**Flat transporter for ship sections**

**Who and why**
- A young contractor moves ship sections between halls for small yards. Cranes and hired trailers cost it days per move.
- It needs a battery-driven, trackless flat transporter that drives under a section on stands, lifts it, carries it and sets it down.
- The first vehicles must start earning this season, so a yard fitter has to be able to service them.

**Load**
- 50 t, resting on four or more cross beams spread along the deck.
- Centre of gravity up to 120 mm off the centre line, or 350 mm ahead of or behind the middle, and up to 1.7 m above the floor.

**Fit**
- Existing stands leave a tunnel 2.8 m wide, with the load's underside at 650 mm. The load must rise at least 75 mm clear.
- Deck at least 7 x 2.2 m.
- Must move sideways, and turn round in a 9.5 m bay.
- Own mass at most 12 t, for the hall crane.

**Duty**
- A 12-hour shift on one charge: 20 laden moves of 100 m, with empty returns.
- At least 25 m/min laden on the level.
- 5% ramps with sharp joints.
- Floors bear 10 MPa under a wheel.
- Rain and dust: IP54.

**Safety**
- A person in its path, on any side, must stop it.
- With the electrics dead, one person can set the load down.

**Making and cost**
- 10 a year, at a build cost under €170,000 each.
- The maker is a heavy steel fabricator with a machine shop. There is money for one simple mould, and none for casting patterns or press dies.

**Design reasoning**

**What the tunnel and the load leave me**

I allow 10 t for the vehicle, so 60 t stands on the floor. The deck must sink below 650 mm and rise past 725. A separate lift table on a chassis would stack two structures in that height, so the whole body rises on its wheel units instead. I set the deck at 590 mm lowered and 740 raised, a stroke of 150.

The deck is 8,000 x 2,500 mm. With guards and contact edges the vehicle measures 8,120 x 2,540, which leaves over 125 mm each side in the tunnel. Its diagonal is about 8.5 m, so it can turn in the bay only if it turns on the spot. Sideways travel needs every unit to steer through 90 degrees; I give it 130 each way.

**Six units that steer themselves**

Steered bogies with slewing motors would do it, but they add a motor, reducer and drive per unit. I use two separately driven wheels per unit: equal speeds roll it, unequal speeds swivel it. That saves six slewing drives, and the cost target settles it.

Swivelling a standing, laden unit is the hardest duty. A 200 mm wide tread scrubs with about grip x load x 50 mm, and the wheel's middle runs 300 mm from the pivot. With six units a centred load puts 49 kN on a wheel, which needs 1,270 N m times the grip. Four units would need 1,900. The drive gives 7 N m x 96 x 0.9 = 605 N m rated and 1,210 peak, so six units turn at grips up to 0.95 and four only to 0.64. I take six, in two rows 1,400 mm apart and three stations 2,730 mm apart.

The cylinder fills the middle of the unit, so no motor fits in line with the axle. Each lies parallel to it, one ahead and one behind, with a 32:1 planetary reducer. Three module 4 gears of 17, 31 and 51 teeth bridge the 260 mm to the wheel. At peak the reducer gives 1,210 / 3 = 403 N m plus the gears' own small loss, which is close to its limit of 416. At 3,000 rpm the 310 mm wheel runs 30 m/min.

On the ramp 60 t needs 29 kN. Twelve wheels give 12 x 605 / 0.155 = 47 kN rated, which leaves 17 kN for rolling resistance.

Steel wheels would be hard on the floor and slip in rain. The tread is 22 mm of polyurethane rubber, keyed and bonded to a turned core. It takes the one mould that we can pay for.

**A cylinder that is also the kingpin**

A slewing ring with lift cylinders beside it would need width that the wheels occupy. Instead the rod is bolted to the frame, and the barrel slides and turns on it. Bore 125 gives 12,270 mm², so 98 kN needs 8 MPa. Oil runs down inside the rod, so no hose moves.

Six legs on an uneven floor would share the load by chance. I link them in three pairs, and the deck stands on three points. A 5% ramp joint then moves a leg by a third of 2,730 x 0.05, or 46 mm; travelling at mid-stroke leaves 75 each way. Across the axle, each wheel pair rocks by 4 degrees.

A load 120 mm off the centre line adds 490 kN x 0.12 / 1.4 / 2 = 21 kN to a leg, making 119 kN. Standing 350 mm ahead adds the same to the two front legs; standing 350 mm behind adds half as much to the other four. Pressure transducers hold every leg to 10 MPa, or 123 kN.

One wheel over a hole is the worst case: 123 kN at 300 mm tilts the cylinder with 37 kN m. That bends the 110 mm rod with about 280 MPa, hence 42CrMo4. The guide strips stand 104 mm apart at full stroke and bear up to 92 MPa of the 100 allowed. At carrying height they are 179 mm apart and bear about 54. So full speed is allowed only within 25 mm of carrying height, and the vehicle creeps over ramp joints.

**A spine for the twist**

A solid deck 60 mm thick would weigh 9.4 t alone. A grillage of S355 plate under a 10 mm deck keeps the vehicle near 10 t.

The front pair of legs resists no roll, so the moment of an off-centre load, up to 59 kN m, has to travel back through the frame. The wheel wells interrupt the floors at the sides. The one closed section that can run through is in the middle: two 12 mm webs, a belly plate and a 10 mm top plate, 440 mm wide over the webs.

At ten a year, laser-cut plates that slot together replace welding fixtures and castings. Welding pulls the frame about, so the six unit seats are faced and bored afterwards from one datum. Skins are bent S235. Round parts are turned from bar, and the drive gears are hobbed and hardened.

**Power, cables and stopping**

Two 76.8 V, 200 Ah packs hold 30.7 kWh. At an assumed 2% rolling resistance the day's travel takes about 11 kWh with losses, and half a kilowatt of controls takes 6.

Power and signal cables run in separate trays in the spine, with the lift hoses below. The cables to each unit's moving parts share one corrugated conduit, which rolls in a flat cassette as the unit swivels. A free loop below it takes the lift and the rocking.

Two laser scanners sit at opposite corners and look along a groove round the body, each covering two sides. Contact edges at both ends and four stop buttons back them up. A stop removes drive torque and closes brakes and holding valves.

For dead electrics a hand pump behind a door opens a lowering valve on every leg. Each drains 1 L/min, so the deck sinks 81 mm a minute.

**Putting it together, and getting back in**

The frame is welded, machined and painted. Each complete unit then rises into its well from below and is held by twelve M16 screws from above. Hydraulics, drives and batteries follow, then covers and doors, and the nine deck panels last. Any panel comes off with six screws, once eyebolts in its two M24 threads have jacked it off its sealant, and a wheel can be changed in the vehicle, on stands.

**Check against the brief**

- Payload 50 t and the stated offsets: met at the legs on level ground, 119 of 123 kN, or 122 with a vehicle of the full 12 t. The frame still needs a proof load.
- Height of the load: met against tipping. Gross offset, a 5% cross slope and a 0.08 g stop move the resultant 292 mm, and support ends at 467.
- Tunnel and lift: met, with 60 mm over the lowered deck and 90 mm of lift. Carrying height is 665 mm: the deck wouldn't pass under the load, and a lifted load would clear the stands by only 15 mm. So it creeps in lowered, creeps out with the deck at 730 mm and then settles. That still lifts the load 80 mm, and leaves the linked legs 10 mm of stroke to share it on an uneven floor, so the tunnel floors must be measured before release.
- Deck, sideways travel and 9.5 m bay: met in size, with 8 x 2.5 m for 7 x 2.2, 130 degrees of swivel for 90 and a diagonal of 8.5 m. Turning under the heaviest leg works up to a grip of 0.76; dry floors are to be tested, and any that grip harder call for larger motors and reducers.
- Own mass: estimated at 10 t, to be weighed.
- Speed: met, 30 m/min for the 25 asked; rolling at 2% takes 12 of the 47 kN.
- Ramp: met for force and leg travel with a centred load, missed at the offset limits. There the slope adds up to 5 kN to a leg lengthwise and 16 kN sideways, which takes 119 kN past the 123 allowed, so for now the load must stand nearer the middle. Before release the legs and all that carries their load must be made good for 119 + 16 + 3 = 138 kN, say 140 or 11.4 MPa, where the 3 is for a vehicle of the full 12 t; this may add mass and cost. The load limits are then eased to match on the ramp only, never for picking up. The model has neither change yet: its legs, what carries their load and the limits are still those for 123 kN.
- Shift: to be tested; about 17 of 30.7 kWh by estimate, before lifts and ramps.
- Floor pressure: estimated at 7 MPa, to be tested.
- IP54: to be tested. The deck is bedded in sealant, with foam in its seams and one-way drains below.
- Person detection: all four sides are covered; the stopping fields are to be tested.
- Lowering without power: provided, to be tested.
- Cost: not costed, so the €170,000 isn't shown; parts and hours have to be priced. Self-steering units, slotted plate and a single mould serve it.
- Service by a yard fitter: access is drawn, to be tried on the first vehicle.
- Earning this season: not shown; lead times and the open changes have to be scheduled.

Some weak spots remain. The deck wants beams, and small feet must stand over a web or bulkhead. A wheel over a hole bends the rocking stops with about 340 MPa and loads the ribs round the unit seat hard. That stays open: the stress in the slotted ribs and their welds must be worked out, and the ribs thickened if it is too high, before that case goes into the proof test.

design.py (build123d, millimetres) builds the pieces and their assembly, and ends with product, the parts list, where each made piece names the folder of its shop programs. Its other words: bodies: what moves as one, the first standing still; joins: how the copies of a body hold; joints: a tree, each at 0 in the pose drawn; stops: copies that meet at the end of a range; couples: gears, screws, belts and cables; rolls: how it runs on the floor; cables: drawn only; order: each copy with the way it comes from, and how far; show: about six seconds of the product at work; along: threaded on before the wire is fixed; carries: the load of its use; yearly: how many are made in a year; spec: the ratings, loads, sizes and flows of such a product; drives: what moves each axis; tools: tool points with their payload. Part 1 of 5:

FILE: design.py
"""Trackless 50 t flat transporter on six differential wheel units with hydraulic lift."""
import math

from build123d import *


# ---- Body: x across, y forward, heights above the floor
LENGTH, WIDTH, DECK_Z, DECK_T = 8000, 2500, 600, 10
FRAME_TOP = DECK_Z - DECK_T
BOTTOM_Z, LEDGE_Z, SKIRT_Z = 108, 148, 238
GROOVE, BEVEL = 60, 160  # the scanners look along this groove; its corners are bevelled
SKIN_T = 4
EDGE_BREAK = 0.5  # at 45 degrees, on the cut edges that a hand meets; small pieces are tumbled instead
SEAMS, SEAM_GAP, DECK_R = (490, 1470, 2310, 3150), 4, 20
DECK_SCREW_IN, DECK_PLUG_X, DECK_PLUG_D = 95, 1205, 24
SEAM_SEAL = (WIDTH, 6, 8)  # free size of the foam that each seam squeezes
COVER_LEG, COVER_R, COVER_GAP = 190, 12, 1
COVER_SCREW_U, COVER_SCREW_Z = 160, (322, 512)
STOP_Z, NOTCH_U, NOTCH_H = 452, 57, 60
POCKET_S, POCKET_W, POCKET_T, POCKET_SLOPE = 46, 78, 2, 10
GUARD_H, GUARD_T, GUARD_SIDE, GUARD_END, GUARD_R = 40, 20, 325, 285, 25
RIM_T, STRIP_T = 12, 8
STRIP_HALF = LENGTH / 2 - GUARD_SIDE
STRIP_SCREWS = [(821 * k, FRAME_TOP - GUARD_H / 2) for k in range(-4, 5)]
STRIP_END_SCREWS = [(way * (STRIP_HALF - 12), FRAME_TOP - GUARD_H * part) for way in (-1, 1) for part in (0.25, 0.75)]
EDGE_D, EDGE_H, EDGE_CAP_T = 60, LEDGE_Z - BOTTOM_Z, 4
EDGE_Z, EDGE_L = (LEDGE_Z + BOTTOM_Z) / 2, WIDTH - 2 * EDGE_CAP_T
EDGE_SCREWS = [(470 * (k - 2.5), -3) for k in range(6)]
END_LAMP_U, SIDE_LAMP_U, GREEN_Z, ROUND_Z = 985, 3555, 498, 310
GREEN_SIZE, GREEN_SCREWS = (92, 44), [(-39, 0), (39, 0)]
ROUND_D, ROUND_BODY, ROUND_PCD = 105, 66, 90
LIFT_U, LIFT_Z, LIFT_BOSS_D, LIFT_PAD = 2420, 480, 70, (340, 160, 20)
SLOT_U, SLOT_Z, SLOT_SIZE = (2870, 3015), 185, (75, 32)
CHARGE_AT, CHARGE_SIZE = (-555, 465), (115, 100)
DOOR_U, DOOR_Z, DOOR_W, DOOR_H, DOOR_GAP = 540, 392, 435, 245, 3
HINGE_U, HINGE_DZ, HINGE_SIZE, HINGE_AXIS = DOOR_U + DOOR_W / 2 + DOOR_GAP / 2, 82, 50, 6
HINGE_SCREWS = [(16, -15), (16, 15)]
LATCH_DU, LATCH_DZ, LATCH_PIVOT, LATCH_SCREWS = DOOR_W / 2 - 34, -7, 32, (-40, 0)
HATCH_W, HATCH_H, HATCH_T, GASKET_W, GASKET_T, GASKET_SQUEEZE = DOOR_W - 10, DOOR_H - 10, 3, 12, 6, 2  # the doors' seal
KEEPER, LATCH_REACH = (12, 40, 4), 16
RECESS_W, RECESS_H, RECESS_D, RECESS_DU, RECESS_T, RECESS_TAB = 310, 200, 55, 12, 2, (-45, 22, 18)
SCREEN_U, SCREEN_SIZE, SCREEN_CUT = -48, (200, 146), (170, 116)
CONTROL_U, CONTROL_Z, BUTTON_HOLE = (80, 124), (56, 4, -52), 22.3
SOUNDER_AT, SOUNDER_SIZE, SOUNDER_BODY = (-215, 421), 132, 110
PORT_AT, AERIAL_AT, AERIAL_BASE = (0, 293), (125, 363), (48, 42)
SCANNER_S, SCANNER_D, SCANNER_LOW = 78, 72, 185

# ---- Welded frame
FLANGE_T, FLANGE_W, CROSS_FLANGE_W = 15, 140, 160
WEB_TOP = FRAME_TOP - FLANGE_T
WALL_T, WALL_R, WALL_RETURN = 10, 25, 80
WEB_T, SPINE_X, BELLY_X, FLOOR_T = 12, 220, 240, 8
FLOOR_Z = BOTTOM_Z + WEB_T
WALL_X, WALL_Y = WIDTH / 2 - GROOVE, LENGTH / 2 - GROOVE
INNER_X, INNER_Y = WALL_X - WALL_T, WALL_Y - WALL_T
SIDE_HALF = WALL_Y - BEVEL - WALL_RETURN
ROW_X, STATION_Y, WELL_HALF = (SPINE_X + INNER_X) / 2, 2730, 470
BULKHEADS = (WELL_HALF, SEAMS[1], STATION_Y - WELL_HALF, STATION_Y + WELL_HALF)
BAYS = [(BULKHEADS[0] + WEB_T / 2, BULKHEADS[1] - WEB_T / 2), (BULKHEADS[1] + WEB_T / 2, BULKHEADS[2] - WEB_T / 2), (BULKHEADS[3] + WEB_T / 2, INNER_Y)]
SPINE_TOP_W, SPINE_TOP_L, SPINE_TOP_T, HAND_HOLE = 2 * (SPINE_X - WEB_T), 2 * BULKHEADS[3] + CROSS_FLANGE_W, 10, 200
LAP_Z, SLOT_PLAY, NOTCH_PLAY = 350, 0.8, 0.5
RIB_T, RIB_AT, RIB_Z, STRINGER_Z = 20, 160, 470, 470
SEAT_Z, SEAT_T, SEAT_SIZE = 465, 32, 2 * RIB_AT - RIB_T  # the seat stands proud of its ribs, to be faced after welding
DRAIN_D, DRAIN_X, MIDDLE_DRAIN_Y, END_DRAIN_Y = 20, (INNER_X + BELLY_X) / 2, 400, 3550
LUG_U, LUG_Z, LUG_T = (135, 212), (280, 550), 12
TRAY_X, TRAY_W, TRAY_H, TRAY_T, TRAY_Z, TRAY_L, TRAY_LENGTHS = 100, 150, 50, 2, 300, 1620, 4  # each length lies on two bulkheads
WAY_D, WAY_Z, TOP_WAY_D, TOP_WAY_Z, RIB_WAY_D, OIL_Z, HOSE_SLOT = 80, 420, 60, 526, 40, 200, (210, 44)  # cable and hose ways
SIGNAL_X, END_WAY, SLEEVE_D, SLEEVE_HOLE = 80, (110, 510), 8, 8.1
RAIL_L, RAIL_W, RAIL_H, RAIL_HOLE = 380, 30, 20, 170

# ---- Wheel unit: x along the axle, y the way it rolls
WHEEL_D, WHEEL_W, TREAD_T, WHEEL_X, HUB_W, RIM_BORE = 310, 200, 22, 200, 160, 226
TREAD_KEYS, TREAD_KEY_W, TREAD_KEY_H = 4, 12, 3
AXLE_Z = WHEEL_D / 2
STROKE, LIFTED, SWIVEL, ROCK = 150, 10, 130, 4
CARRYING_LIFT = STROKE / 2 - LIFTED  # it travels at mid-stroke, with 75 of suspension each way; a 5 % break of grade takes 46
BORE, ROD_D, PISTON_H = 125, 110, 64
BARREL_Z, BARREL_D, BARREL_SEAT, BARREL_FLOOR = 33, 180, 150, 25
THRUST_D, THRUST_BORE, THRUST_T, THRUST_SUNK, OIL_GROOVE = 115, 70, 6, 3, (6, 1.5)
GLAND_D, GLAND_H, GLAND_SEAL_Z, GLAND_RING_Z, GLAND_GUIDE_Z, GLAND_RELIEF = 140, 84, 18, 34, 45, (ROD_D + 4, 10)
GLAND_RING_DEPTH, GLAND_RING_ROOM, BACKUP_T = 2.9, 4.8, 1.4  # ISO 3601-2 groove for a 3.5 cord and one back-up ring
GUIDE_W, GUIDE_T, GUIDE_GAP, GUIDE_Z, SEAL_W, SEAL_Z = 35, 1.5, 0.3, 5, 10, 46
BARREL_H = BARREL_FLOOR - THRUST_SUNK + THRUST_T + PISTON_H + STROKE + GLAND_H
BARREL_TOP = BARREL_Z + BARREL_H
ROD_Z = BARREL_Z + BARREL_FLOOR - THRUST_SUNK + THRUST_T + LIFTED
HEAD_SIZE, HEAD_T, HEAD_SUNK, HEAD_PCD, HEAD_R = 200, 34, 14, 160, 16
HEAD_Z = BARREL_TOP - HEAD_SUNK
WIPER_D, WIPER_H = ROD_D + 10, 7
PIN_AT, PIN_D, PIN_L, PIN_BUSH_D, PIN_BUSH_L = 76, 25, 216, 28, 25
TRUNNION_D, TRUNNION_SUNK, TRUNNION_L, TRUNNION_BUSH_D, TRUNNION_BUSH_L, TRUNNION_WASHER_T, END_FLOAT = 60, 35, 75, 65, 40, 2, 0.5
TRUNNION_GAP = TRUNNION_WASHER_T + END_FLOAT / 2
ROCK_STOP_X, ROCK_STOP_D, ROCK_STOP_L, ROCK_SLOT_W, ROCK_SLOT_DEPTH, DOWEL_D, DOWEL_L = 72, 36, 57, 36.6, 22, 16, 36
CASE_X, CROSS_Y, CROSS_T, CROSS_H, CROSS_SCREW_Z, CROSS_DOWEL_Z = 105, 150, 50, 140, 52, 30
YOKE_L, YOKE_H = 2 * (CROSS_Y - TRUNNION_GAP) - CROSS_T, 89
NECK_Z, NECK_D, NECK_PLAY, FLANGE_Z, FLANGE_D, PILOT_D, PILOT_H, SOCKET_H = 392, 150, 0.15, 430, 280, 160, 33, 63
FLANGE_H, FLANGE_PCD, FLANGE_FLAT, ROD_PCD, ROD_DOWEL, ROD_DOWEL_D, ROD_DOWEL_IN = SEAT_Z - FLANGE_Z, 240, 136, 78, [(0, 20)], 8, 12
ROD_L, OIL_X, OIL_D, OIL_RING_D, CENTRE_DEPTH = NECK_Z + SOCKET_H - ROD_Z, 15, 14, 20, 4
ROD_PLUG_D, ROD_PLUG_SEAT = 18, (28, 5)
PLUG_SEALS, PLUG_SEAL_T = {14: (22, 14.7), 18: (26, 18.7)}, 1.5  # bonded seals by their thread: outside and bore
RING_Z, RING_T, RING_BORE, RING_COLLAR, RING_MODULE, RING_TEETH, SENSOR_TEETH = 408, 20, 160, 176, 3, 88, 20
ARM_R, ARM_W, ARM_TIP, ARM_T, ARM_SCREW_X = 452, 120, 30, 20, 42
SWIVEL_STOP_R, SWIVEL_STOP_T, SWIVEL_STOP_Z, SWIVEL_STOP_H, SWIVEL_STOP_FOOT = 450, 12, 85, 180, 100
ENCODER_R, ENCODER_ANGLE, ENCODER_Z, ENCODER_PCD, ENCODER_WAY = RING_MODULE * (RING_TEETH + SENSOR_TEETH) / 2, 225, 435, 28, 46
BRACKET_T, BRACKET_SCREW_Z, BRACKET_SCREW_Y = 3, 451, 24
MODULE, PINION_TEETH, IDLER_TEETH, GEAR_TEETH, GEAR_W, BACKLASH, REDUCER_RATIO = 4, 17, 31, 51, 30, 0.2, 32
IDLER_AT = MODULE * (GEAR_TEETH + IDLER_TEETH) / 2
MOTOR_AT = IDLER_AT + MODULE * (IDLER_TEETH + PINION_TEETH) / 2
CASE_T, CASE_BASE, CASE_WALL, CASE_R, NOSE_R, CASE_LUG, CASE_COVER_T = 79, 40, 14, 122, 76, (-158, 60, 20), 6
GEAR_Z, GEAR_PILOT, GEAR_PCD, GEAR_SEAT, BOSS_D = 48, 140, 164, 190, 214  # z counts outward from the side case's back
CORE_Z, RIM_Z = GEAR_Z + GEAR_W - 10, WHEEL_X - CASE_X
V_RING_W, V_RING_SHOULDER = 8, BOSS_D + 12  # fitted width of a V-ring VL-220, 10.5 wide when free, and the shoulder that holds it to the case cover
V_RING_Z = CASE_T + CASE_COVER_T + V_RING_W
AXLE_FLANGE_D, AXLE_FLANGE_T, AXLE_SUNK, AXLE_PCD, AXLE_COLLAR = 150, 16, 10, 120, 84
BEARING_D, BEARING_OD, BEARING_T, BEARING_CUP, BEARING_Z = 70, 125, 26.25, 21, (99, 230)
AXLE_END, NUT_T, CAP_D, CAP_T, CAP_PILOT, CAP_PCD = 244, 12, 180, 6, 130, 156
IDLER_PIN_D, NEEDLE_D, NEEDLE_L = 30, 37, 26
SHAFT_D, SHAFT_END, PINION_Z, PINION_HUB, KEY_W, KEY_H = 32, 76, 33, 52, 10, 8
REDUCER_D, REDUCER_L, REDUCER_PILOT, REDUCER_PCD = 120, 165, 80, 100
MOTOR_SIZE, MOTOR_L, MOTOR_PILOT, MOTOR_PCD, MOTOR_SHAFT = 110, 245, 95, 130, 19
MOTOR_NM, MOTOR_RPM, GEARING_LOSS, OVERLOAD = 7, 3000, 0.1, 2
MUDGUARD_R, MUDGUARD_T, MUDGUARD_W = 170, 3, 190
CARRIER_D, CARRIER_HOLE, CARRIER_SCREWS = 42.5, 50, [(0, -38), (0, 38)]  # corrugated polyurethane conduit NW 36; its five cables fill 38 % of the 36 bore
SHELF_D, SHELF_T, SHELF_PCD, SHELF_BORE, SHELF_GAP = 670, 3, 220, RING_COLLAR + 8, 6
DRUM_D, DRUM_H, CASSETTE_D, CASSETTE_T, CASSETTE_SWEEP = 402, 54, 912, 2, 330  # the carrier lies between the drum's outside and the rim's inside
LID_Z, LID_BORE, LID_HOLE = RIB_Z - CASSETTE_T, 430, 120
CLAMP_SIZE, CLAMP_Y, SHELF_CLAMP_X, CLAMP_SCREWS, LOOP_REACH = (30, 72, 48), 245, -60, [(0, -28), (0, 28)], 180
CARRIER_X, CARRIER_Z = (CARRIER_D - CASSETTE_D) / 2 + 1, RING_Z + CLAMP_SIZE[2] / 2
HEIGHT_SENSOR_X, HEIGHT_SENSOR_Z, SENSOR_EYE = 30, 364, 11
HOLDING_SIZE, HOLDING_SUNK, PORT_PITCH, FITTING_L = (100, 200, 54), 6, 35, 26
LEG_MPA, RELIEF_MPA, OVERLOAD_MPA, PROOF_MPA = 10, 11, 16, 21  # the most that the load chart allows a leg; the pump's relief; a leg's own; the cylinder's test

# ---- Equipment in the bays
PLATE_Z, PLATE_T, FOOT_T = FLOOR_Z + RAIL_H, 10, 5
BAY_X, OUTER_BAY_X = 460, 910
DRIVE_PLATE_Y, DRIVE_PLATE_L = 710, 280
BATTERY_Y, BATTERY_L, BATTERY_H = -970, 780, 330
VALVE_Y, VALVE_PLATE_L, PUMP_L = 1865, 580, 600
POWER_Y, POWER_PLATE_L = -3570, 520
CONTROL_Y, CONTROL_PLATE_L = -3640, 380
HAND_PUMP_X, HAND_PUMP_Y, HAND_PLATE_L, HAND_PUMP_FEET = 400, -3700, 220, 55
BOARD_W, BOARD_L, BOARD_T, BOARD_HOLE = 100, 120, 1.6, 5
BOARD_BUS, BOARD_OUT, BOARD_IN = [(-40, y) for y in (30, 0, -30)], [(40, 15 * (k - 2.5)) for k in range(6)], [(-15, -50), (15, -50)]  # sockets
DRIVE_PLUGS = {"motor": -62, "encoder": -24, "bus": 24, "supply": 62}
DRIVES_AT, DRIVE_FEET, DRIVE_H, DRIVE_BOARD_AT = [(-120, 0), (-10, 0)], 184, 75, (112, 0)
MANIFOLD_AT, PUMP_DRIVE_AT, VALVE_BOARD_AT = (0, -120), (-90, 150), (90, 170)
MANIFOLD_SIZE, VALVE_PITCH, VALVE_FACE, SEAT_VALVE_H = (200, 130, 80), 55, (46, 70), 40
CONTROL_BOARD_AT, DIN_RAIL_Y, DIN_RAIL_L = (0, -110), 70, 320
POWER_ITEMS = {"Isolator": (-90, -190, 84), "Main fuse": (80, -190, 110), "Contactor": (-90, -55, 84), "Converter fuse": (-90, 28, 80),
               "Converter": (-70, 140, 170), "Distribution block": (100, 108, 110)}  # x, y, across the feet
CONTACTOR_PITCH = 130
WEB_WAYS = {"rear drives": DRIVE_PLATE_Y - STATION_Y, "middle drives": DRIVE_PLATE_Y, "front drives": DRIVE_PLATE_Y + STATION_Y, "battery": BATTERY_Y,
            "valves": VALVE_Y + 160, "feeds": POWER_Y + 120, "mains": POWER_Y - 190, "converter": POWER_Y + 250, "pilot": 3760}

# ---- Screws: ISO 261 pitches, ISO 273 clearance holes, ISO 4762 heads
PITCH = {3: 0.5, 4: 0.7, 5: 0.8, 6: 1, 8: 1.25, 10: 1.5, 12: 1.75, 14: 1.5, 16: 2, 18: 1.5, 24: 3}
CLEAR = {3: 3.4, 4: 4.5, 5: 5.5, 6: 6.6, 8: 9, 10: 11, 12: 13.5, 16: 17.5}
HEAD_D = {3: 5.5, 4: 7, 5: 8.5, 6: 10, 8: 13, 10: 16, 12: 18, 16: 24}
COUNTERBORE = {6: 11, 8: 15, 10: 18, 12: 20, 16: 26}
CORE = {3: 2.5, 4: 3.3, 5: 4.2, 6: 5, 8: 6.8, 10: 8.5, 12: 10.2, 14: 12.5, 16: 14, 18: 16.5, 24: 21}
PRESS, SLIP, LEAD_IN = 0.04, 0.05, 1
NEEDLE_SEAT, CUP_SEAT = NEEDLE_D - PRESS, BEARING_OD - PRESS  # P7: the outer rings turn
UP, DOWN = (Align.CENTER, Align.CENTER, Align.MIN), (Align.CENTER, Align.CENTER, Align.MAX)


# ---- Sketches and features
def polar(radius, angle):
    return radius * math.cos(math.radians(angle)), radius * math.sin(math.radians(angle))


def circle_of(pcd, count, start=0):
    return [polar(pcd / 2, start + 360 * k / count) for k in range(count)]


def four(x, y):
    return [(-x, -y), (x, -y), (x, y), (-x, y)]


def around(centres, offsets):
    return [(x + dx, y + dy) for x, y in centres for dx, dy in offsets]


def both(values):
    return [-v for v in reversed(values)] + list(values)


def outline(points):
    """A polygon of (x, y) or (x, y, corner radius)."""
    if sum(a[0] * b[1] - a[1] * b[0] for a, b in zip(points, points[1:] + points[:1])) < 0:
        points = points[::-1]
    with BuildSketch() as sketch:
        Polygon(*[p[:2] for p in points], align=None)
        for x, y, radius in (p for p in points if len(p) > 2):
            fillet(sketch.vertices().sort_by_distance((x, y, 0))[0], radius)
    return sketch.sketch


def folded(path, thickness, radius):
    """The section of bent sheet: path is one face of it, and the metal lies on its left."""
    ways = [(Vector(b) - Vector(a)).normalized() for a, b in zip(path, path[1:])]
    near, far = [], []
    for point, a, b in zip(path, ways[:1] + ways, ways + ways[-1:]):
        other = Vector(point) + Vector(-a.Y - b.Y, a.X + b.X) * (thickness / (1 + a.dot(b)))
        turn = a.cross(b).Z
        radii = [(), ()] if abs(turn) < 1e-6 else [(radius + thickness,), (radius,)][::1 if turn > 0 else -1]
        near.append((*point, *radii[0]))
        far.append((other.X, other.Y, *radii[1]))
    return outline(near + far[::-1])


def belt(circles):
    """The outline drawn tight round circles (x, y, radius), given anticlockwise."""
    normals = [math.atan2(b[1] - a[1], b[0] - a[0]) - math.acos((a[2] - b[2]) / math.dist(a[:2], b[:2])) for a, b in zip(circles, circles[1:] + circles[:1])]
    on = lambda c, angle: (c[0] + c[2] * math.cos(angle), c[1] + c[2] * math.sin(angle))
    with BuildSketch() as sketch:
        with BuildLine():
            for k, circle in enumerate(circles):
                start, end = normals[k - 1], normals[k]
                ThreePointArc(on(circle, start), on(circle, start + (end - start) % math.tau / 2), on(circle, end))
                Line(on(circle, end), on(circles[(k + 1) % len(circles)], end))
        make_face()
    return sketch.sketch


def chamfered(profile):
    """(radius, z) corners of a turned profile that is given as (diameter, z) or (diameter, z, chamfer)."""
    points = [Vector(p[0] / 2, p[1]) for p in profile]
    corners = []
    for k, p in enumerate(profile):
        ends = (points[k - 1], points[(k + 1) % len(points)])
        corners += [points[k] + (end - points[k]).normalized() * p[2] for end in ends] if len(p) > 2 else [points[k]]
    return [(v.X, v.Y) for v in corners]


def turned(profile):
    return Plane.XZ * outline(chamfered(profile))


def groove(outer, base, z, width):
    return [(outer, z), (base, z), (base, z + width), (outer, z + width)]


def toothed(module, count):
    """A 20 degree involute spur wheel with a tooth on +x."""
    pitch_r = module * count / 2
    base_r, tip_r, root_r = pitch_r * math.cos(math.radians(20)), pitch_r + module, pitch_r - 1.25 * module
    involute = lambda r: math.tan(angle := math.acos(min(1, base_r / r))) - angle
    half = lambda r: math.degrees((math.pi / 2 - BACKLASH / module) / count + involute(pitch_r) - involute(r))
    blend = module * math.sqrt(PINION_TEETH / count)  # the hob's fillet is wider on small wheels
    low_r, foot = root_r + 0.5 * blend, math.degrees(blend / root_r)
    flank = [(r, half(r)) for r in (low_r, (low_r + tip_r) / 2, tip_r)]
    root = [(root_r, half(root_r) + 0.33 * foot), (root_r + 0.12 * blend, half(root_r + 0.12 * blend) + 0.13 * foot), flank[0]]
    with BuildSketch() as sketch:
        with BuildLine():
            for at in (360 * k / count for k in range(count)):
                for way in (-1, 1):
                    for arc in (root, flank):
                        ThreePointArc(*[polar(r, at + way * angle) for r, angle in arc])
                Line(polar(tip_r, at - half(tip_r)), polar(tip_r, at + half(tip_r)))
                Line(polar(root_r, at + root[0][1]), polar(root_r, at + 360 / count - root[0][1]))
        make_face()
    return sketch.sketch


def top(z):
    return Plane.XY.offset(z)


def under(z):
    """Looking up at the level z: x stays, y turns round."""
    return Plane((0, 0, z), (1, 0, 0), (0, 0, -1))


def holes(plane, points, d, depth, lead_in=0):
    with Locations(*[plane.location * Pos(*p) for p in points]):
        Cylinder(d / 2, depth, align=DOWN, mode=Mode.SUBTRACT)
        if lead_in:
            Cone(d / 2, d / 2 + lead_in, lead_in, align=DOWN, mode=Mode.SUBTRACT)


def tapped(plane, points, size, depth):
    """Blind threads; the core hole goes three pitches deeper."""
    holes(plane, points, size, depth)
    holes(plane, points, CORE[size], depth + 3 * PITCH[size])


def counterbored(plane, points, size, depth, sunk=None):
    holes(plane, points, CLEAR[size], depth)
    holes(plane, points, COUNTERBORE[size], sunk or size + 1)


def countersunk(plane, points, size, depth):
    holes(plane, points, CLEAR[size], depth, (2.24 * size - CLEAR[size]) / 2)


def windows(plane, points, size, radius, depth):
    with BuildSketch(plane) as sketch:
        with Locations(*points):
            RectangleRounded(*size, radius) if radius else Rectangle(*size)
    extrude(sketch.sketch.moved(Location()), depth, dir=-plane.z_dir, mode=Mode.SUBTRACT)


def block(size, at=(0, 0, 0), radius=0, mode=Mode.ADD):
    """A box that stands on the point at, with rounded upright edges."""
    extrude(Pos(*at) * outline([(x, y, radius) if radius else (x, y) for x, y in four(size[0] / 2, size[1] / 2)]), size[2], mode=mode)


def post(d, height, at=(0, 0, 0), way=(0, 0, 1), mode=Mode.ADD):
    with Locations(Plane(at, z_dir=way).location):
        Cylinder(d / 2, height, align=UP, mode=mode)


def hexagon(across, height, z, mode=Mode.ADD):
    extrude(Pos(0, 0, z) * outline(circle_of(across / math.cos(math.pi / 6), 6)), height, mode=mode)


def ring(outer, inner, height):
    with BuildPart() as part:
        Cylinder(outer / 2, height, align=UP)
        holes(top(height), [(0, 0)], inner, height)
    return part.part


def revolved(profile):
    with BuildPart() as part:
        revolve(turned(profile), Axis.Z)
    return part.part


UPPER, LOWER, FOOT, CROWN, BUTTS = (0, 0, 1), (0, 0, -1), (0, -1, 0), (0, 1, 0), [(-1, 0, 0), (1, 0, 0)]  # a plate's two faces, then its edges along y and along x


def rims(part, way):
    """The outlines of the faces that lie furthest along way."""
    return [face.outer_wire() for face in part.faces().group_by(Axis((0, 0, 0), way))[-1]]


def cut_outs(part, centres, side):
    """The outlines of the openings at these places in a plate's upper or lower face."""
    wires = part.faces().sort_by(Axis((0, 0, 0), side))[-1].inner_wires()
    return [min(wires, key=lambda wire: (wire.bounding_box().center() - Vector(centre)).length) for centre in centres]


def dressed(blank, *ways, openings=(), sides=(UPPER,)):
    """A cut plate with the edges broken round these faces, and round the openings at these places on these sides."""
    with BuildPart() as plate:
        add(blank)
        wires = [rim for way in ways for rim in rims(plate.part, way)] + [wire for side in sides for wire in cut_outs(plate.part, openings, side)]
        chamfer([edge for wire in wires for edge in wire.edges()], EDGE_BREAK)
    return plate.part


# ---- Frame. Upright plates have x along their length, y up from the floor and z through them.
def upright(x0, x1, low, high):
    return outline([(x0, low), (x1, low), (x1, high), (x0, high)])


PANEL_EDGES = both([*SEAMS, LENGTH / 2])
PANELS = [((a + b) / 2, b - a) for a, b in zip(PANEL_EDGES, PANEL_EDGES[1:])]  # middle and length
BELLY_DRAINS, MIDDLE_DRAINS = [(0, y) for y, _ in PANELS], [(0, y) for y in both([MIDDLE_DRAIN_Y])]


def belly_plate():
    with BuildPart() as plate:
        block((2 * BELLY_X, 2 * INNER_Y, WEB_T))
        holes(top(WEB_T), BELLY_DRAINS, DRAIN_D, WEB_T)
    return plate.part


def make_belly_plate():
    return dressed(belly_plate(), UPPER, LOWER)


def middle_floor():
    with BuildPart() as plate:
        block((INNER_X - BELLY_X, BULKHEADS[2] - BULKHEADS[0] + WEB_T, FLOOR_T))
        holes(top(FLOOR_T), MIDDLE_DRAINS, DRAIN_D, FLOOR_T)
    return plate.part


def make_middle_floor():
    return dressed(middle_floor(), LOWER)


def end_floor():
    width, length, bevel = INNER_X - BELLY_X, INNER_Y - BULKHEADS[3] + WEB_T / 2, BEVEL - WALL_T * (2 - math.sqrt(2))
    with BuildPart() as plate:
        extrude(outline([(0, 0), (width, 0), (width, length - bevel, WALL_R), (width - bevel, length, WALL_R), (0, length)]), FLOOR_T)
        holes(top(FLOOR_T), [(DRAIN_X - BELLY_X, END_DRAIN_Y - INNER_Y + length)], DRAIN_D, FLOOR_T)
    return plate.part


def make_end_floor():
    return dressed(end_floor(), UPPER, LOWER)


STATIONS = (-STATION_Y, 0, STATION_Y)
OIL_WAY_Y = (VALVE_Y + MANIFOLD_AT[1] - 150, VALVE_Y + MANIFOLD_AT[1] + 150)


def make_spine_web():
    face = top(WEB_T)
    with BuildPart() as web:
        extrude(upright(-INNER_Y, INNER_Y, FLOOR_Z, FRAME_TOP), WEB_T)
        windows(face, [(y, FRAME_TOP) for y in both(BULKHEADS)], (CROSS_FLANGE_W + 2 * NOTCH_PLAY, 2 * FLANGE_T), 0, WEB_T)
        windows(face, [(y, FRAME_TOP) for y in both([LENGTH / 2])], (2 * (FLANGE_W + NOTCH_PLAY), 2 * FLANGE_T), 0, WEB_T)
        windows(face, [(y, FRAME_TOP) for y in both(BULKHEADS)], (WEB_T + SLOT_PLAY, 2 * (FRAME_TOP - LAP_Z)), 0, WEB_T)
        holes(face, [(y, WAY_Z) for y in WEB_WAYS.values()] + [(y, OIL_Z) for y in OIL_WAY_Y], WAY_D, WEB_T)
        holes(face, [(y, TOP_WAY_Z) for y in STATIONS], TOP_WAY_D, WEB_T)
    return web.part


BULKHEAD_TAPS = around([(CARRIER_X - ROW_X, CARRIER_Z)], CARRIER_SCREWS)


def make_bulkhead():
    """The ways to a wheel unit are on one side only; the plate is turned round for the other row."""
    face = top(WEB_T)
    with BuildPart() as plate:
        extrude(upright(-INNER_X, INNER_X, FLOOR_Z, WEB_TOP), WEB_T)
        extrude(upright(-SPINE_TOP_W / 2, SPINE_TOP_W / 2, WEB_TOP, FRAME_TOP - SPINE_TOP_T), WEB_T)
        windows(face, [(x, FLOOR_Z) for x in both([SPINE_X - WEB_T / 2])], (WEB_T + SLOT_PLAY, 2 * (LAP_Z - FLOOR_Z)), 0, WEB_T)
        windows(face, [(0, TRAY_Z + 90)], (2 * TRAY_X + TRAY_W + 20, 180), 8, WEB_T)
        windows(face, [(0, OIL_Z)], (240, 80), 30, WEB_T)
        holes(face, [(CARRIER_X - ROW_X, CARRIER_Z)], CARRIER_HOLE, WEB_T)
        holes(face, [(SIGNAL_X - ROW_X, TOP_WAY_Z)], TOP_WAY_D, WEB_T)
        holes(face, BULKHEAD_TAPS, 6, WEB_T)
    return plate.part


SLOTS = [(u, SLOT_Z) for u in both(SLOT_U)]


def side_wall():
    with BuildPart() as wall:
        extrude(upright(-SIDE_HALF, SIDE_HALF, BOTTOM_Z, WEB_TOP), WALL_T)
        windows(top(WALL_T), SLOTS, SLOT_SIZE, 6, WALL_T)
        holes(top(WALL_T), [CHARGE_AT], TOP_WAY_D, WALL_T)
    return wall.part


def make_side_wall():
    return dressed(side_wall(), FOOT, openings=SLOTS, sides=(UPPER, LOWER))


END_WALL_BEVEL = Plane((WALL_X - BEVEL / 2, 0, -BEVEL / 2), (1, 0, -1), (1, 0, 1))
SCANNER_SCREWS = [(-58, SKIRT_Z + 42), (58, SKIRT_Z + 42)]


def end_wall(hatches):
    side = [(WALL_X, -BEVEL - WALL_RETURN), (WALL_X, -BEVEL), (WALL_X - BEVEL, 0)]
    with BuildPart() as wall:
        extrude(Plane.XZ.offset(-WEB_TOP) * folded(side + [(-x, z) for x, z in side[::-1]], WALL_T, WALL_R), WEB_TOP - BOTTOM_Z)
        holes(top(0), [(u, END_WAY[1]) for u in both(END_WAY[:1])], WAY_D, WALL_T)
        holes(top(0), [(0, EDGE_Z)], SLEEVE_D + 2, WALL_T)
        holes(END_WALL_BEVEL, SCANNER_SCREWS, 8, WALL_T)
        if hatches:
            windows(top(0), [(u, DOOR_Z) for u in both([DOOR_U])], (HATCH_W + SLOT_PLAY, HATCH_H), 2 * HATCH_T, WALL_T)
            holes(top(0), [PORT_AT], TOP_WAY_D, WALL_T)
    return wall.part


def make_rear_wall():
    return dressed(end_wall(True), FOOT)


def make_front_wall():
    return dressed(end_wall(False), FOOT)


def deck_beam(length, thickness, low, notches):
    with BuildPart() as beam:
        extrude(upright(-length / 2, length / 2, low, FRAME_TOP), thickness)
        for end, notch in notches:
            windows(top(thickness), [(end * length / 2, FRAME_TOP)], (2 * (notch + NOTCH_PLAY), 2 * FLANGE_T), 0, thickness)
    return beam.part


CROSS_NOTCH, RIM_NOTCH = (CROSS_FLANGE_W - WEB_T) / 2, FLANGE_W - GROOVE - WALL_T


def make_long_stringer():
    return deck_beam(BAYS[0][1] - BAYS[0][0], WEB_T, STRINGER_Z, [(-1, CROSS_NOTCH), (1, CROSS_NOTCH)])


def make_short_stringer():
    return deck_beam(BAYS[1][1] - BAYS[1][0], WEB_T, STRINGER_Z, [(-1, CROSS_NOTCH), (1, CROSS_NOTCH)])


def make_end_stringer():
    return deck_beam(BAYS[2][1] - BAYS[2][0], WEB_T, STRINGER_Z, [(-1, CROSS_NOTCH), (1, CROSS_NOTCH)])


def make_long_rib():
    with BuildPart() as rib:
        add(deck_beam(2 * WELL_HALF - WEB_T, RIB_T, RIB_Z, [(-1, CROSS_NOTCH), (1, CROSS_NOTCH)]))
        windows(top(RIB_T), [(u, RIB_Z) for u in both([RIB_AT])], (RIB_T + SLOT_PLAY, FRAME_TOP - RIB_Z), 0, RIB_T)
        windows(top(RIB_T), [(0, TOP_WAY_Z)], HOSE_SLOT, 20, RIB_T)
    return rib.part


def make_cross_rib():
    with BuildPart() as rib:
        add(deck_beam(INNER_X - SPINE_X, RIB_T, RIB_Z, [(-1, RIM_NOTCH)]))
        windows(top(RIB_T), [(u, FRAME_TOP) for u in both([RIB_AT])], (RIB_T + SLOT_PLAY, FRAME_TOP - RIB_Z), 0, RIB_T)
        holes(top(RIB_T), [(SIGNAL_X, TOP_WAY_Z)], RIB_WAY_D, RIB_T)
    return rib.part


FLANGE_SCREWS, FLANGE_DOWEL = circle_of(FLANGE_PCD, 12, 15), [(FLANGE_PCD / 2, 0)]


def make_unit_seat():
    with BuildPart() as seat:
        block((SEAT_SIZE, SEAT_SIZE, SEAT_T))
        holes(under(0), [(0, 0)], PILOT_D, SEAT_T, LEAD_IN)
        holes(under(0), FLANGE_DOWEL, 12.1, SEAT_T, 0.5)
        holes(top(SEAT_T), FLANGE_SCREWS, CLEAR[16], SEAT_T)
        holes(top(SEAT_T), [polar(ENCODER_R, ENCODER_ANGLE)], ENCODER_WAY, SEAT_T)
    return seat.part


def make_swivel_stop():
    """Its foot lies on a bulkhead, behind the unit's axis; the stop arm meets the end of its leg squarely."""
    out, ahead = Vector(*polar(1, 90 - SWIVEL)), Vector(*polar(1, -SWIVEL))
    tip = out * SWIVEL_STOP_R + ahead * ARM_TIP / 2 + Vector(0, WELL_HALF - WEB_T / 2)
    heel = tip.X - tip.Y * ahead.X / ahead.Y
    with BuildPart() as stop:
        extrude(folded([(heel - SWIVEL_STOP_FOOT, 0), (heel, 0), (tip.X, tip.Y)], SWIVEL_STOP_T, SWIVEL_STOP_T), SWIVEL_STOP_H / 2, both=True)
    return stop.part


def panel_screws(length):
    return [(k * (WIDTH / 2 - DECK_SCREW_IN), y) for k in (-1, 0, 1) for y in both([length / 2 - DECK_SCREW_IN])]


END_PANEL_L, PANEL_L, MIDDLE_PANEL_L = PANELS[0][1], PANELS[1][1], PANELS[4][1]
SIDE_FLANGE_X = WIDTH / 2 - (FLANGE_W + SKIN_T) / 2
SIDE_FLANGE_TAPS = [(x - SIDE_FLANGE_X, at + y) for at, length in PANELS for x, y in panel_screws(length) if x > 0 and abs(at + y) < SIDE_HALF]


def make_side_flange():
    with BuildPart() as flange:
        block((FLANGE_W - SKIN_T, 2 * SIDE_HALF, FLANGE_T))
        holes(top(FLANGE_T), SIDE_FLANGE_TAPS, 10, FLANGE_T)
    return flange.part


CORNER_LEG, END_FLANGE_TAPS = LENGTH / 2 - SIDE_HALF, [(0, DECK_SCREW_IN - (FLANGE_W + SKIN_T) / 2)]


def make_end_flange():
    with BuildPart() as flange:
        block((WIDTH - 2 * CORNER_LEG, FLANGE_W - SKIN_T, FLANGE_T))
        holes(top(FLANGE_T), END_FLANGE_TAPS, 10, FLANGE_T)
    return flange.part


SPINE_TOP_TAPS = [(x, at + y) for at, length in PANELS for x, y in panel_screws(length) if x == 0 and abs(at + y) < SPINE_TOP_L / 2]


def make_spine_top():
    """Welded in all round, it closes webs and belly plate to the box that takes the twist of an off-centre load."""
    with BuildPart() as plate:
        block((SPINE_TOP_W, SPINE_TOP_L, SPINE_TOP_T))
        holes(top(SPINE_TOP_T), BELLY_DRAINS[1:-1], HAND_HOLE, SPINE_TOP_T)
        holes(top(SPINE_TOP_T), SPINE_TOP_TAPS, 10, SPINE_TOP_T)
    return plate.part


CROSS_FLANGE_L = (WIDTH - SPINE_TOP_W) / 2 - FLANGE_W


def make_cross_flange():
    """It lies on a bulkhead, from the spine's top to the side flange."""
    with BuildPart() as flange:
        block((CROSS_FLANGE_L, CROSS_FLANGE_W, FLANGE_T))
    return flange.part


# Corner pieces have their origin at the body's corner, with x and y running inward.
def make_corner_plate():
    half = [(COVER_LEG, 0), (COVER_LEG, SKIN_T), (CORNER_LEG, SKIN_T), (CORNER_LEG, FLANGE_W)]
    with BuildPart() as plate:
        extrude(outline([(0, 0, COVER_R + SKIN_T), *half, *[(y, x) for x, y in half[::-1]]]), FLANGE_T)
        holes(top(FLANGE_T), [(DECK_SCREW_IN, DECK_SCREW_IN)], 10, FLANGE_T)
    return plate.part


def corner_guard():
    with BuildPart() as guard:
        extrude(outline([(-GUARD_T, -GUARD_T, GUARD_R), (GUARD_END, -GUARD_T), (GUARD_END + GUARD_T / 2, 0), (0, 0, COVER_R + SKIN_T), (0, GUARD_SIDE), (-GUARD_T, GUARD_SIDE)]), GUARD_H)
    return guard.part


def make_corner_guard():
    return dressed(corner_guard(), UPPER, LOWER)


def make_ledge_gusset():
    with BuildPart() as gusset:
        extrude(outline([(GROOVE, GROOVE), (GROOVE + BEVEL, GROOVE), (GROOVE, GROOVE + BEVEL)]), SKIN_T)
    return gusset.part


# Skins and ledges have x along their face, y up from the floor and z outward.
def ledge(half, lip_half):
    bend = 2 * SKIN_T
    with BuildPart() as angle:
        extrude(Plane.YZ * folded([(LEDGE_Z, -GROOVE), (LEDGE_Z, 0), (BOTTOM_Z, 0)], SKIN_T, SKIN_T), lip_half, both=True)
        for way in (-1, 1):
            mitre = outline([(way * half, -bend), (way * (half - bend), -bend), (way * (half - GROOVE), -GROOVE), (way * half, -GROOVE)])
            extrude(Plane.XZ.offset(-LEDGE_Z) * mitre, SKIN_T, mode=Mode.SUBTRACT)
    return angle.part


def side_ledge():
    return ledge(LENGTH / 2, LENGTH / 2)


def make_side_ledge():
    return dressed(side_ledge(), FOOT)


EDGE_TAPS = around([(0, EDGE_Z)], EDGE_SCREWS)


def end_ledge():
    with BuildPart() as angle:
        add(ledge(WIDTH / 2, WIDTH / 2 - 2 * SKIN_T))
        holes(top(0), EDGE_TAPS, 4, SKIN_T)
        holes(top(0), [(0, EDGE_Z)], SLEEVE_HOLE, SKIN_T)
    return angle.part


def make_end_ledge():
    return dressed(end_ledge(), FOOT)


ROUND_SCREWS = circle_of(ROUND_PCD, 4, 45)
SOUNDER_SCREWS, CHARGE_SCREWS, AERIAL_SCREWS = four(54, 54), four(47, 40), [(-16, -10), (16, -10)]


def lamp_taps(u):
    return around([(x, GREEN_Z) for x in both([u])], GREEN_SCREWS) + around([(x, ROUND_Z) for x in both([u])], ROUND_SCREWS)


def skin(face_width, lamp_u):
    with BuildPart() as sheet:
        extrude(Plane.YZ * folded([(FRAME_TOP, 0), (SKIRT_Z, 0), (SKIRT_Z, -GROOVE)], SKIN_T, SKIN_T), face_width / 2 - COVER_LEG, both=True)
        holes(top(0), [(u, ROUND_Z) for u in both([lamp_u])], ROUND_BODY + 1, SKIN_T)
        holes(top(0), [(u, GREEN_Z) for u in both([lamp_u])], 14, SKIN_T)
        holes(top(0), lamp_taps(lamp_u), 4, SKIN_T)
    return sheet.part


LIFT_HOLES = [(u, LIFT_Z) for u in both([LIFT_U])]


def right_skin():
    with BuildPart() as sheet:
        add(skin(LENGTH, SIDE_LAMP_U))
        holes(top(0), LIFT_HOLES, 28, SKIN_T)
    return sheet.part


def make_right_skin():
    return dressed(right_skin(), *BUTTS, openings=LIFT_HOLES)


LEFT_TAPS = around([CHARGE_AT], CHARGE_SCREWS)


def left_skin():
    with BuildPart() as sheet:
        add(right_skin())
        holes(top(0), [CHARGE_AT], 62, SKIN_T)
        holes(top(0), LEFT_TAPS, 4, SKIN_T)
    return sheet.part


def make_left_skin():
    return dressed(left_skin(), *BUTTS, openings=LIFT_HOLES)


def front_skin():
    return skin(WIDTH, END_LAMP_U)


def make_front_skin():
    return dressed(front_skin(), *BUTTS)


REAR_TAPS = around([SOUNDER_AT], SOUNDER_SCREWS) + around([AERIAL_AT], AERIAL_SCREWS)
DOORWAYS = [(u, DOOR_Z) for u in both([DOOR_U])]
HINGE_TAPS = [(way * (HINGE_U + u), DOOR_Z + dz + z) for way in (-1, 1) for dz in both([HINGE_DZ]) for u, z in HINGE_SCREWS]


def rear_skin():
    with BuildPart() as sheet:
        add(skin(WIDTH, END_LAMP_U))
        windows(top(0), DOORWAYS, (DOOR_W + 2 * DOOR_GAP, DOOR_H + 2 * DOOR_GAP), 3, SKIN_T)
        holes(top(0), [SOUNDER_AT], SOUNDER_BODY + 2, SKIN_T)
        holes(top(0), [PORT_AT], BUTTON_HOLE, SKIN_T)
        holes(top(0), [AERIAL_AT], 10, SKIN_T)
        holes(top(0), REAR_TAPS, 4, SKIN_T)
        holes(top(0), HINGE_TAPS, 4, SKIN_T)
    return sheet.part


def make_rear_skin():
    return dressed(rear_skin(), *BUTTS, openings=DOORWAYS)


LUG_TAPS = [(COVER_SCREW_U, z) for z in COVER_SCREW_Z]


def make_cover_lug():
    with BuildPart() as lug:
        extrude(upright(*LUG_U, *LUG_Z), LUG_T)
        holes(top(LUG_T), LUG_TAPS, 12, LUG_T)
    return lug.part


HATCH_TOP = GASKET_SQUEEZE - SKIN_T - GASKET_T


def make_hatch_collar():
    """Two of these line a hatch from the wall to the door, whose gasket bears on their edge."""
    x, y, root = HATCH_W / 2, HATCH_H / 2, SLOT_PLAY / 2
    with BuildPart() as collar:
        extrude(top(HATCH_TOP) * folded([(x, root), (x, y), (-x, y), (-x, root)], HATCH_T, HATCH_T), -(GROOVE + WALL_T + HATCH_TOP))
    return collar.part


def make_latch_keeper():
    with BuildPart() as keeper:
        block(KEEPER)
    return keeper.part


def make_door_gasket():
    width, height = HATCH_W - HATCH_T - 1, HATCH_H - HATCH_T - 1
    with BuildPart() as gasket:
        block((width + GASKET_W, height + GASKET_W, GASKET_T), radius=6)
        windows(top(GASKET_T), [(0, 0)], (width - GASKET_W, height - GASKET_W), 2, GASKET_T)
    return gasket.part


def make_rim_bar():
    with BuildPart() as bar:
        extrude(upright(-STRIP_HALF, STRIP_HALF, FRAME_TOP - GUARD_H, FRAME_TOP), RIM_T)
        holes(top(RIM_T), STRIP_SCREWS, 6, RIM_T)
        holes(top(RIM_T), STRIP_END_SCREWS, 5, RIM_T)
    return bar.part


def make_side_strip():
    with BuildPart() as strip:
        extrude(upright(-STRIP_HALF, STRIP_HALF, FRAME_TOP - GUARD_H, FRAME_TOP), STRIP_T)
        holes(top(STRIP_T), STRIP_SCREWS, CLEAR[6], STRIP_T)
        holes(top(STRIP_T), STRIP_END_SCREWS, 5.8, STRIP_T)
    return strip.part


def make_lifting_pad():
    """It leads a lifting boss's moment to the bulkhead and the rib behind the wall."""
    with BuildPart() as pad:
        block(LIFT_PAD, radius=20)
        holes(top(LIFT_PAD[2]), [(0, 0)], 30, LIFT_PAD[2])
    return pad.part


LIFT_BOSS_L = GROOVE - SKIN_T - LIFT_PAD[2]
LIFT_BOSS = [(24, 0), (LIFT_BOSS_D, 0, LEAD_IN), (LIFT_BOSS_D, LIFT_BOSS_L, LEAD_IN), (24, LIFT_BOSS_L)]


def make_lifting_boss():  # takes an M24 ring for hoisting or towing
    return revolved(LIFT_BOSS)

def make_cable_tray():
    with BuildPart() as tray:
        extrude(Plane.XZ * folded([(-TRAY_W / 2, TRAY_H), (-TRAY_W / 2, 0), (TRAY_W / 2, 0), (TRAY_W / 2, TRAY_H)], TRAY_T, TRAY_T), TRAY_L / 2, both=True)
    return tray.part


RAIL_TAPS = [(x, 0) for x in both([RAIL_HOLE])]


def make_mounting_rail():
    with BuildPart() as rail:
        block((RAIL_L, RAIL_W, RAIL_H))
        holes(top(RAIL_H), RAIL_TAPS, 8, RAIL_H)
    return rail.part


# ---- Deck, covers and doors
# The deck takes its 50 t spread by a stand's beams or by bearers that cross the webs; small feet stand over a web or a bulkhead.
DECK_PLUGS = [(x, 0) for x in both([DECK_PLUG_X])]  # an eyebolt in each of these threads jacks the panel off its bed, and then carries it


def deck_panel(length):
    with BuildPart() as panel:
        block((WIDTH, length - SEAM_GAP, DECK_T))
        countersunk(top(DECK_T), panel_screws(length), 10, DECK_T)
        holes(top(DECK_T), DECK_PLUGS, DECK_PLUG_D, DECK_T)
    return panel.part


def make_deck_panel():
    return dressed(deck_panel(PANEL_L), UPPER)


def make_middle_deck_panel():
    return dressed(deck_panel(MIDDLE_PANEL_L), UPPER)


def end_deck_panel():
    x, y = WIDTH / 2, END_PANEL_L / 2
    with BuildPart() as panel:
        extrude(outline([(-x, -y, DECK_R), (x, -y, DECK_R), (x, y - SEAM_GAP / 2), (-x, y - SEAM_GAP / 2)]), DECK_T)
        countersunk(top(DECK_T), panel_screws(END_PANEL_L), 10, DECK_T)
        holes(top(DECK_T), DECK_PLUGS, DECK_PLUG_D, DECK_T)
    return panel.part


def make_end_deck_panel():
    return dressed(end_deck_panel(), UPPER)


def make_deck_plug():
    return screw(DECK_PLUG_D, DECK_T - 1, [(DECK_PLUG_D, 0, 0.5), (0, 0)], 10, -6)


def make_seam_seal():
    """It is stuck to a panel's edge, which lies on y = 0."""
    with BuildPart() as seal:
        block(SEAM_SEAL, (0, SEAM_SEAL[1] / 2, 0))
    return seal.part


POCKET_RISE = math.tan(math.radians(POCKET_SLOPE))


def stop_notch(face):
    bend = COVER_R + SKIN_T
    mouth = NOTCH_H / 2 + (NOTCH_U - bend) / math.sqrt(2) * POCKET_RISE
    return face * Pos(0, STOP_Z) * outline([(0, -mouth), (bend, -mouth), (NOTCH_U, -NOTCH_H / 2), (NOTCH_U, NOTCH_H / 2), (bend, mouth), (0, mouth)])


def corner_cover():
    leg, bend = COVER_LEG - COVER_GAP, COVER_R + SKIN_T
    with BuildPart() as cover:
        extrude(top(SKIRT_Z) * folded([(0, leg), (0, 0), (leg, 0)], SKIN_T, COVER_R), FRAME_TOP - GUARD_H - COVER_GAP - SKIRT_Z)
        for face, depth in ((Plane.XZ, -bend), (Plane.YZ, bend)):
            extrude(stop_notch(face), depth, mode=Mode.SUBTRACT)
            holes(face.offset(max(depth, 0)), LUG_TAPS, CLEAR[12], bend)
    return cover.part


COVER_RIMS, COVER_FACES = [UPPER, LOWER, CROWN, BUTTS[1]], {FOOT: Plane.XZ, BUTTS[0]: Plane.YZ}


def make_corner_cover():
    with BuildPart() as cover:
        add(dressed(corner_cover(), *COVER_RIMS))
        for way, face in COVER_FACES.items():  # the notch's broken edge runs out on the bend
            notch = stop_notch(face).wire()
            loft([Face(notch.offset_2d(EDGE_BREAK, Kind.INTERSECTION)), Pos(Vector(way) * -EDGE_BREAK) * Face(notch)], ruled=True, mode=Mode.SUBTRACT)
    return cover.part


def make_stop_pocket():
    """z points out along the corner's diagonal; the two lips close the notch above and below the button."""
    inside = POCKET_S - SKIN_T * math.sqrt(2)  # from the pocket's back to where the cover's inner faces would meet
    reach = inside - COVER_R / math.sqrt(2)
    low = NOTCH_H / 2 - (POCKET_S - (NOTCH_U + SKIN_T) / math.sqrt(2)) * POCKET_RISE
    lip = [(low + reach * POCKET_RISE, reach), (low, 0)]
    lean = math.cos(math.radians(POCKET_SLOPE))
    with BuildPart() as pocket:
        extrude(Plane.YZ * folded(lip + [(-y, z) for y, z in lip[::-1]], POCKET_T, POCKET_T), POCKET_W / 2 - 1, both=True)
        for way in (-1, 1):
            face = Plane((0, way * low, 0), (way, 0, 0), (0, -way * lean, lean * POCKET_RISE))
            for side in (-1, 1):
                trim = outline([(side * inside, 0), (side * (inside - reach - 1), (reach + 1) / lean), (side * inside, (reach + 1) / lean)])
                extrude(face * trim, 2 * POCKET_T, both=True, mode=Mode.SUBTRACT)
        holes(top(0), [(0, 0)], BUTTON_HOLE, POCKET_T)
    return pocket.part


SCANNER_FEET, SCANNER_WALL = [(0, -34), (0, 34)], (2 * GROOVE + BEVEL) / math.sqrt(2) - SCANNER_S


def make_scanner_bracket():
    """The origin is under the scanner, with x toward the bevelled wall."""
    with BuildPart() as bracket:
        extrude(Plane.XZ * folded([(-50, 0), (SCANNER_WALL, 0), (SCANNER_WALL, 62)], SKIN_T, SKIN_T), 75, both=True)
        for way in (-1, 1):
            extrude(outline([(-50, way * 18), (7, way * 75), (-50, way * 75)]), SKIN_T, mode=Mode.SUBTRACT)
        holes(top(SKIN_T), [(0, 0)], SCANNER_D + 2, SKIN_T)
        holes(top(SKIN_T), around([(52, 0)], SCANNER_FEET), CLEAR[5], SKIN_T)
        holes(Plane.YZ.offset(SCANNER_WALL), [(u, z - SKIRT_Z) for u, z in SCANNER_SCREWS], CLEAR[8], SKIN_T)
    return bracket.part


def door_taps(way):
    return [(way * (HINGE_U - DOOR_U - u), dz + z) for dz in both([HINGE_DZ]) for u, z in HINGE_SCREWS]


def door(way):
    """Hinged at its +x edge if way is 1."""
    with BuildPart() as plate:
        block((DOOR_W, DOOR_H, SKIN_T), radius=2)
        holes(top(SKIN_T), door_taps(way), 4, SKIN_T)
        holes(top(SKIN_T), [(-way * LATCH_DU, LATCH_DZ + LATCH_PIVOT)], 19, SKIN_T)
        holes(top(SKIN_T), [(-way * LATCH_DU, LATCH_DZ + z) for z in LATCH_SCREWS], CLEAR[4], SKIN_T)
    return plate.part


def make_service_door():
    return dressed(door(-1), UPPER, LOWER)


def control_door():
    x, y, (tab_x, tab_w, tab_h) = RECESS_W / 2, RECESS_H / 2, RECESS_TAB
    tab = [(tab_x + tab_w / 2, y), (tab_x + tab_w / 2, y - tab_h, 3), (tab_x - tab_w / 2, y - tab_h, 3), (tab_x - tab_w / 2, y)]
    with BuildPart() as plate:
        add(door(1))
        extrude(Pos(RECESS_DU, 0) * outline([(-x, -y), (x, -y), (x, y), *tab, (-x, y)]), SKIN_T, mode=Mode.SUBTRACT)
    return plate.part


def make_control_door():
    return dressed(control_door(), UPPER, LOWER, openings=[(RECESS_DU, 0)])


SCREEN_SCREWS = around([(SCREEN_U, 0)], four(92, 64))
CONTROLS = [(u, z) for z in CONTROL_Z for u in CONTROL_U]


def make_control_box():
    x, y, high, gap = RECESS_W / 2, RECESS_H / 2, RECESS_D - SKIN_T, RECESS_T + 0.2
    with BuildPart() as box:
        extrude(Plane.XZ * folded([(x, high), (x, 0), (-x, 0), (-x, high)], RECESS_T, RECESS_T), y - gap, both=True)
        extrude(Plane.YZ * folded([(y, high), (y, 0), (-y, 0), (-y, high)], RECESS_T, RECESS_T), x - gap, both=True)
        windows(top(RECESS_T + 2), four(x, y), (12, 12), 0, 2 * RECESS_T + 2)  # corner reliefs
        windows(top(0), [(SCREEN_U, 0)], SCREEN_CUT, 2, RECESS_T)
        holes(top(0), SCREEN_SCREWS, CLEAR[4], RECESS_T)
        holes(top(0), CONTROLS, BUTTON_HOLE, RECESS_T)
    return box.part


# The safety edge's sections have x up and y outward from the ledge's lip.
EDGE_RAIL = [(-13, 0), (7, 0), (7, 2), (11, 2), (11, 5), (-17, 5), (-17, 2), (-13, 2)]
EDGE_NOSE = [(EDGE_H / 2, 0), (EDGE_H / 2, 14, 10), (8, EDGE_D, 7), (-8, EDGE_D, 7), (-EDGE_H / 2, 14, 10), (-EDGE_H / 2, 0)]
EDGE_POCKET = [(-3, 5), (-3, 8), (-8, 8), (-8, 13), (8, 13), (8, 8), (3, 8), (3, 5)]
EDGE_RUBBER = EDGE_NOSE + EDGE_RAIL[:1] + EDGE_RAIL[:4:-1] + EDGE_POCKET + EDGE_RAIL[4:0:-1]
EDGE_HOLLOWS = [[(15 * way, 16, 2), (6 * way, 50, 1), (1.5 * way, 50, 1), (1.5 * way, 16, 1)] for way in (-1, 1)]  # the rib between them presses the switch, then folds


def make_edge_rail():
    with BuildPart() as rail:
        extrude(Plane.YZ * outline(EDGE_RAIL), EDGE_L / 2, both=True)
        countersunk(top(5), EDGE_SCREWS, 4, 5)
        holes(top(5), [(0, 0)], SLEEVE_HOLE, 5)
    return rail.part


def make_safety_edge():
    with BuildPart() as edge:
        extrude(Plane.YZ * outline(EDGE_RUBBER), EDGE_L / 2, both=True)
        for hollow in EDGE_HOLLOWS:
            extrude(Plane.YZ * outline(hollow), EDGE_L / 2, both=True, mode=Mode.SUBTRACT)
    return edge.part


def make_edge_cap():
    with BuildPart() as cap:
        extrude(outline(EDGE_NOSE), EDGE_CAP_T)
    return cap.part


SLEEVE_L = GROOVE + WALL_T + 10


def make_cable_sleeve():
    return ring(SLEEVE_D, SLEEVE_D - 2, SLEEVE_L)


def make_switch_strip():
    with BuildPart() as strip:
        block((EDGE_L, 15.6, 4.8), (0, 0, 8))
    return strip.part


# ---- Bought fittings of the body; their faces seat on z = 0
def make_green_lamp():
    with BuildPart() as lamp:
        block((*GREEN_SIZE, 4), radius=5)
        for y in both([10]):
            block((64, 15, 6), (0, y, 4), 6)
        holes(top(4), GREEN_SCREWS, CLEAR[4], 4)
    return lamp.part


def make_round_lamp():
    with BuildPart() as lamp:
        revolve(turned([(0, -26), (ROUND_BODY, -26, 4), (ROUND_BODY, 0), (ROUND_D, 0), (ROUND_D, 5, 1.5), (79, 5), (73, 10), (64, 10), (64, 3), (0, 3)]), Axis.Z)
        holes(top(5), ROUND_SCREWS, CLEAR[4], 5)
    return lamp.part


def make_round_lamp_lens():
    with BuildPart() as lens:
        post(64, 5, (0, 0, 3))
        with Locations(*[(x, y, 8) for x, y in [(0, 0), *circle_of(40, 6)]]):
            Cone(8, 4, 3, align=UP)
    return lens.part


def make_sounder():
    half = SOUNDER_SIZE / 2
    with BuildPart() as sounder:
        with BuildSketch():
            with BuildLine():
                for corner in range(4):
                    ThreePointArc(*[polar(r, 90 * corner + a) for r, a in (((half - 4) * math.sqrt(2), -45), (half + 2, 0), ((half - 4) * math.sqrt(2), 45))])
            make_face()
            fillet(vertices(), 6)
        extrude(amount=6)
        post(SOUNDER_BODY, 40, way=(0, 0, -1))
        revolve(turned([(116, 6), (104, 0), (66, -24), (46, -24), (40, 0, 6), (0, 0), (0, 6)]), Axis.Z, mode=Mode.SUBTRACT)
        holes(top(6), SOUNDER_SCREWS, CLEAR[4], 6)
    return sounder.part


def make_charge_socket():
    with BuildPart() as socket:
        block((*CHARGE_SIZE, 5), radius=8)
        block((80, 76, 8), (0, -3, 5), 14)
        post(10, 60, (-30, 36, 9), (1, 0, 0))
        post(60, 24, way=(0, 0, -1))
        holes(top(5), CHARGE_SCREWS, CLEAR[4], 5)
    return socket.part


def make_aerial():
    with BuildPart() as aerial:
        block((*AERIAL_BASE, 4), radius=3)
        block((18, 22, 26), (0, 10, 4), 3)
        post(12, 40, (-8, 12, 22), (1, 0, 0))
        for d, y, length in ((10, 20, 16), (3, 36, 88), (7, 72, 16)):
            post(d, length, (0, y, 20), (0, 1, 0))
        holes(top(4), AERIAL_SCREWS, CLEAR[4], 4)
    return aerial.part


def make_pendant_socket():
    return revolved([(0, -22), (22, -22, 1), (22, 0), (36, 0), (36, 3), (30, 3), (30, 11, 2), (0, 11)])


def panel_device(front):
    """A 22 mm control of IEC 60947-5-1."""
    with BuildPart() as device:
        revolve(turned([(0, -38), (21, -38), (21, -14), (22, -14), (22, 0), (29, 0), (29, 8, 1.5), (23, 8), (23, 11, 1), (0, 11)]), Axis.Z)
        if front:
            block(front, (0, 0, 11), 0.9)
    return device.part


def make_push_button():
    return panel_device(None)


def make_key_switch():
    return panel_device((2.5, 20, 26))


def make_selector_switch():
    with BuildPart() as switch:
        add(panel_device((9, 32, 16)))
        block((40, 44, 5), radius=4)
    return switch.part


def make_panel_nut():
    with BuildPart() as nut:
        hexagon(27, 5, -5)
        holes(top(0), [(0, 0)], 22, 5)
    return nut.part


def make_stop_body():
    return revolved([(0, -13), (22, -13), (22, 0), (29.5, 0), (29.5, 11, 1), (18.3, 11), (18.3, 5), (0, 5)])


def make_stop_head():
    with BuildPart() as head:
        post(32, 19, (0, 0, 20))
        fillet(head.edges().group_by(Axis.Z)[-1], 9)
        post(18.1, 10, (0, 0, 10))
    return head.part
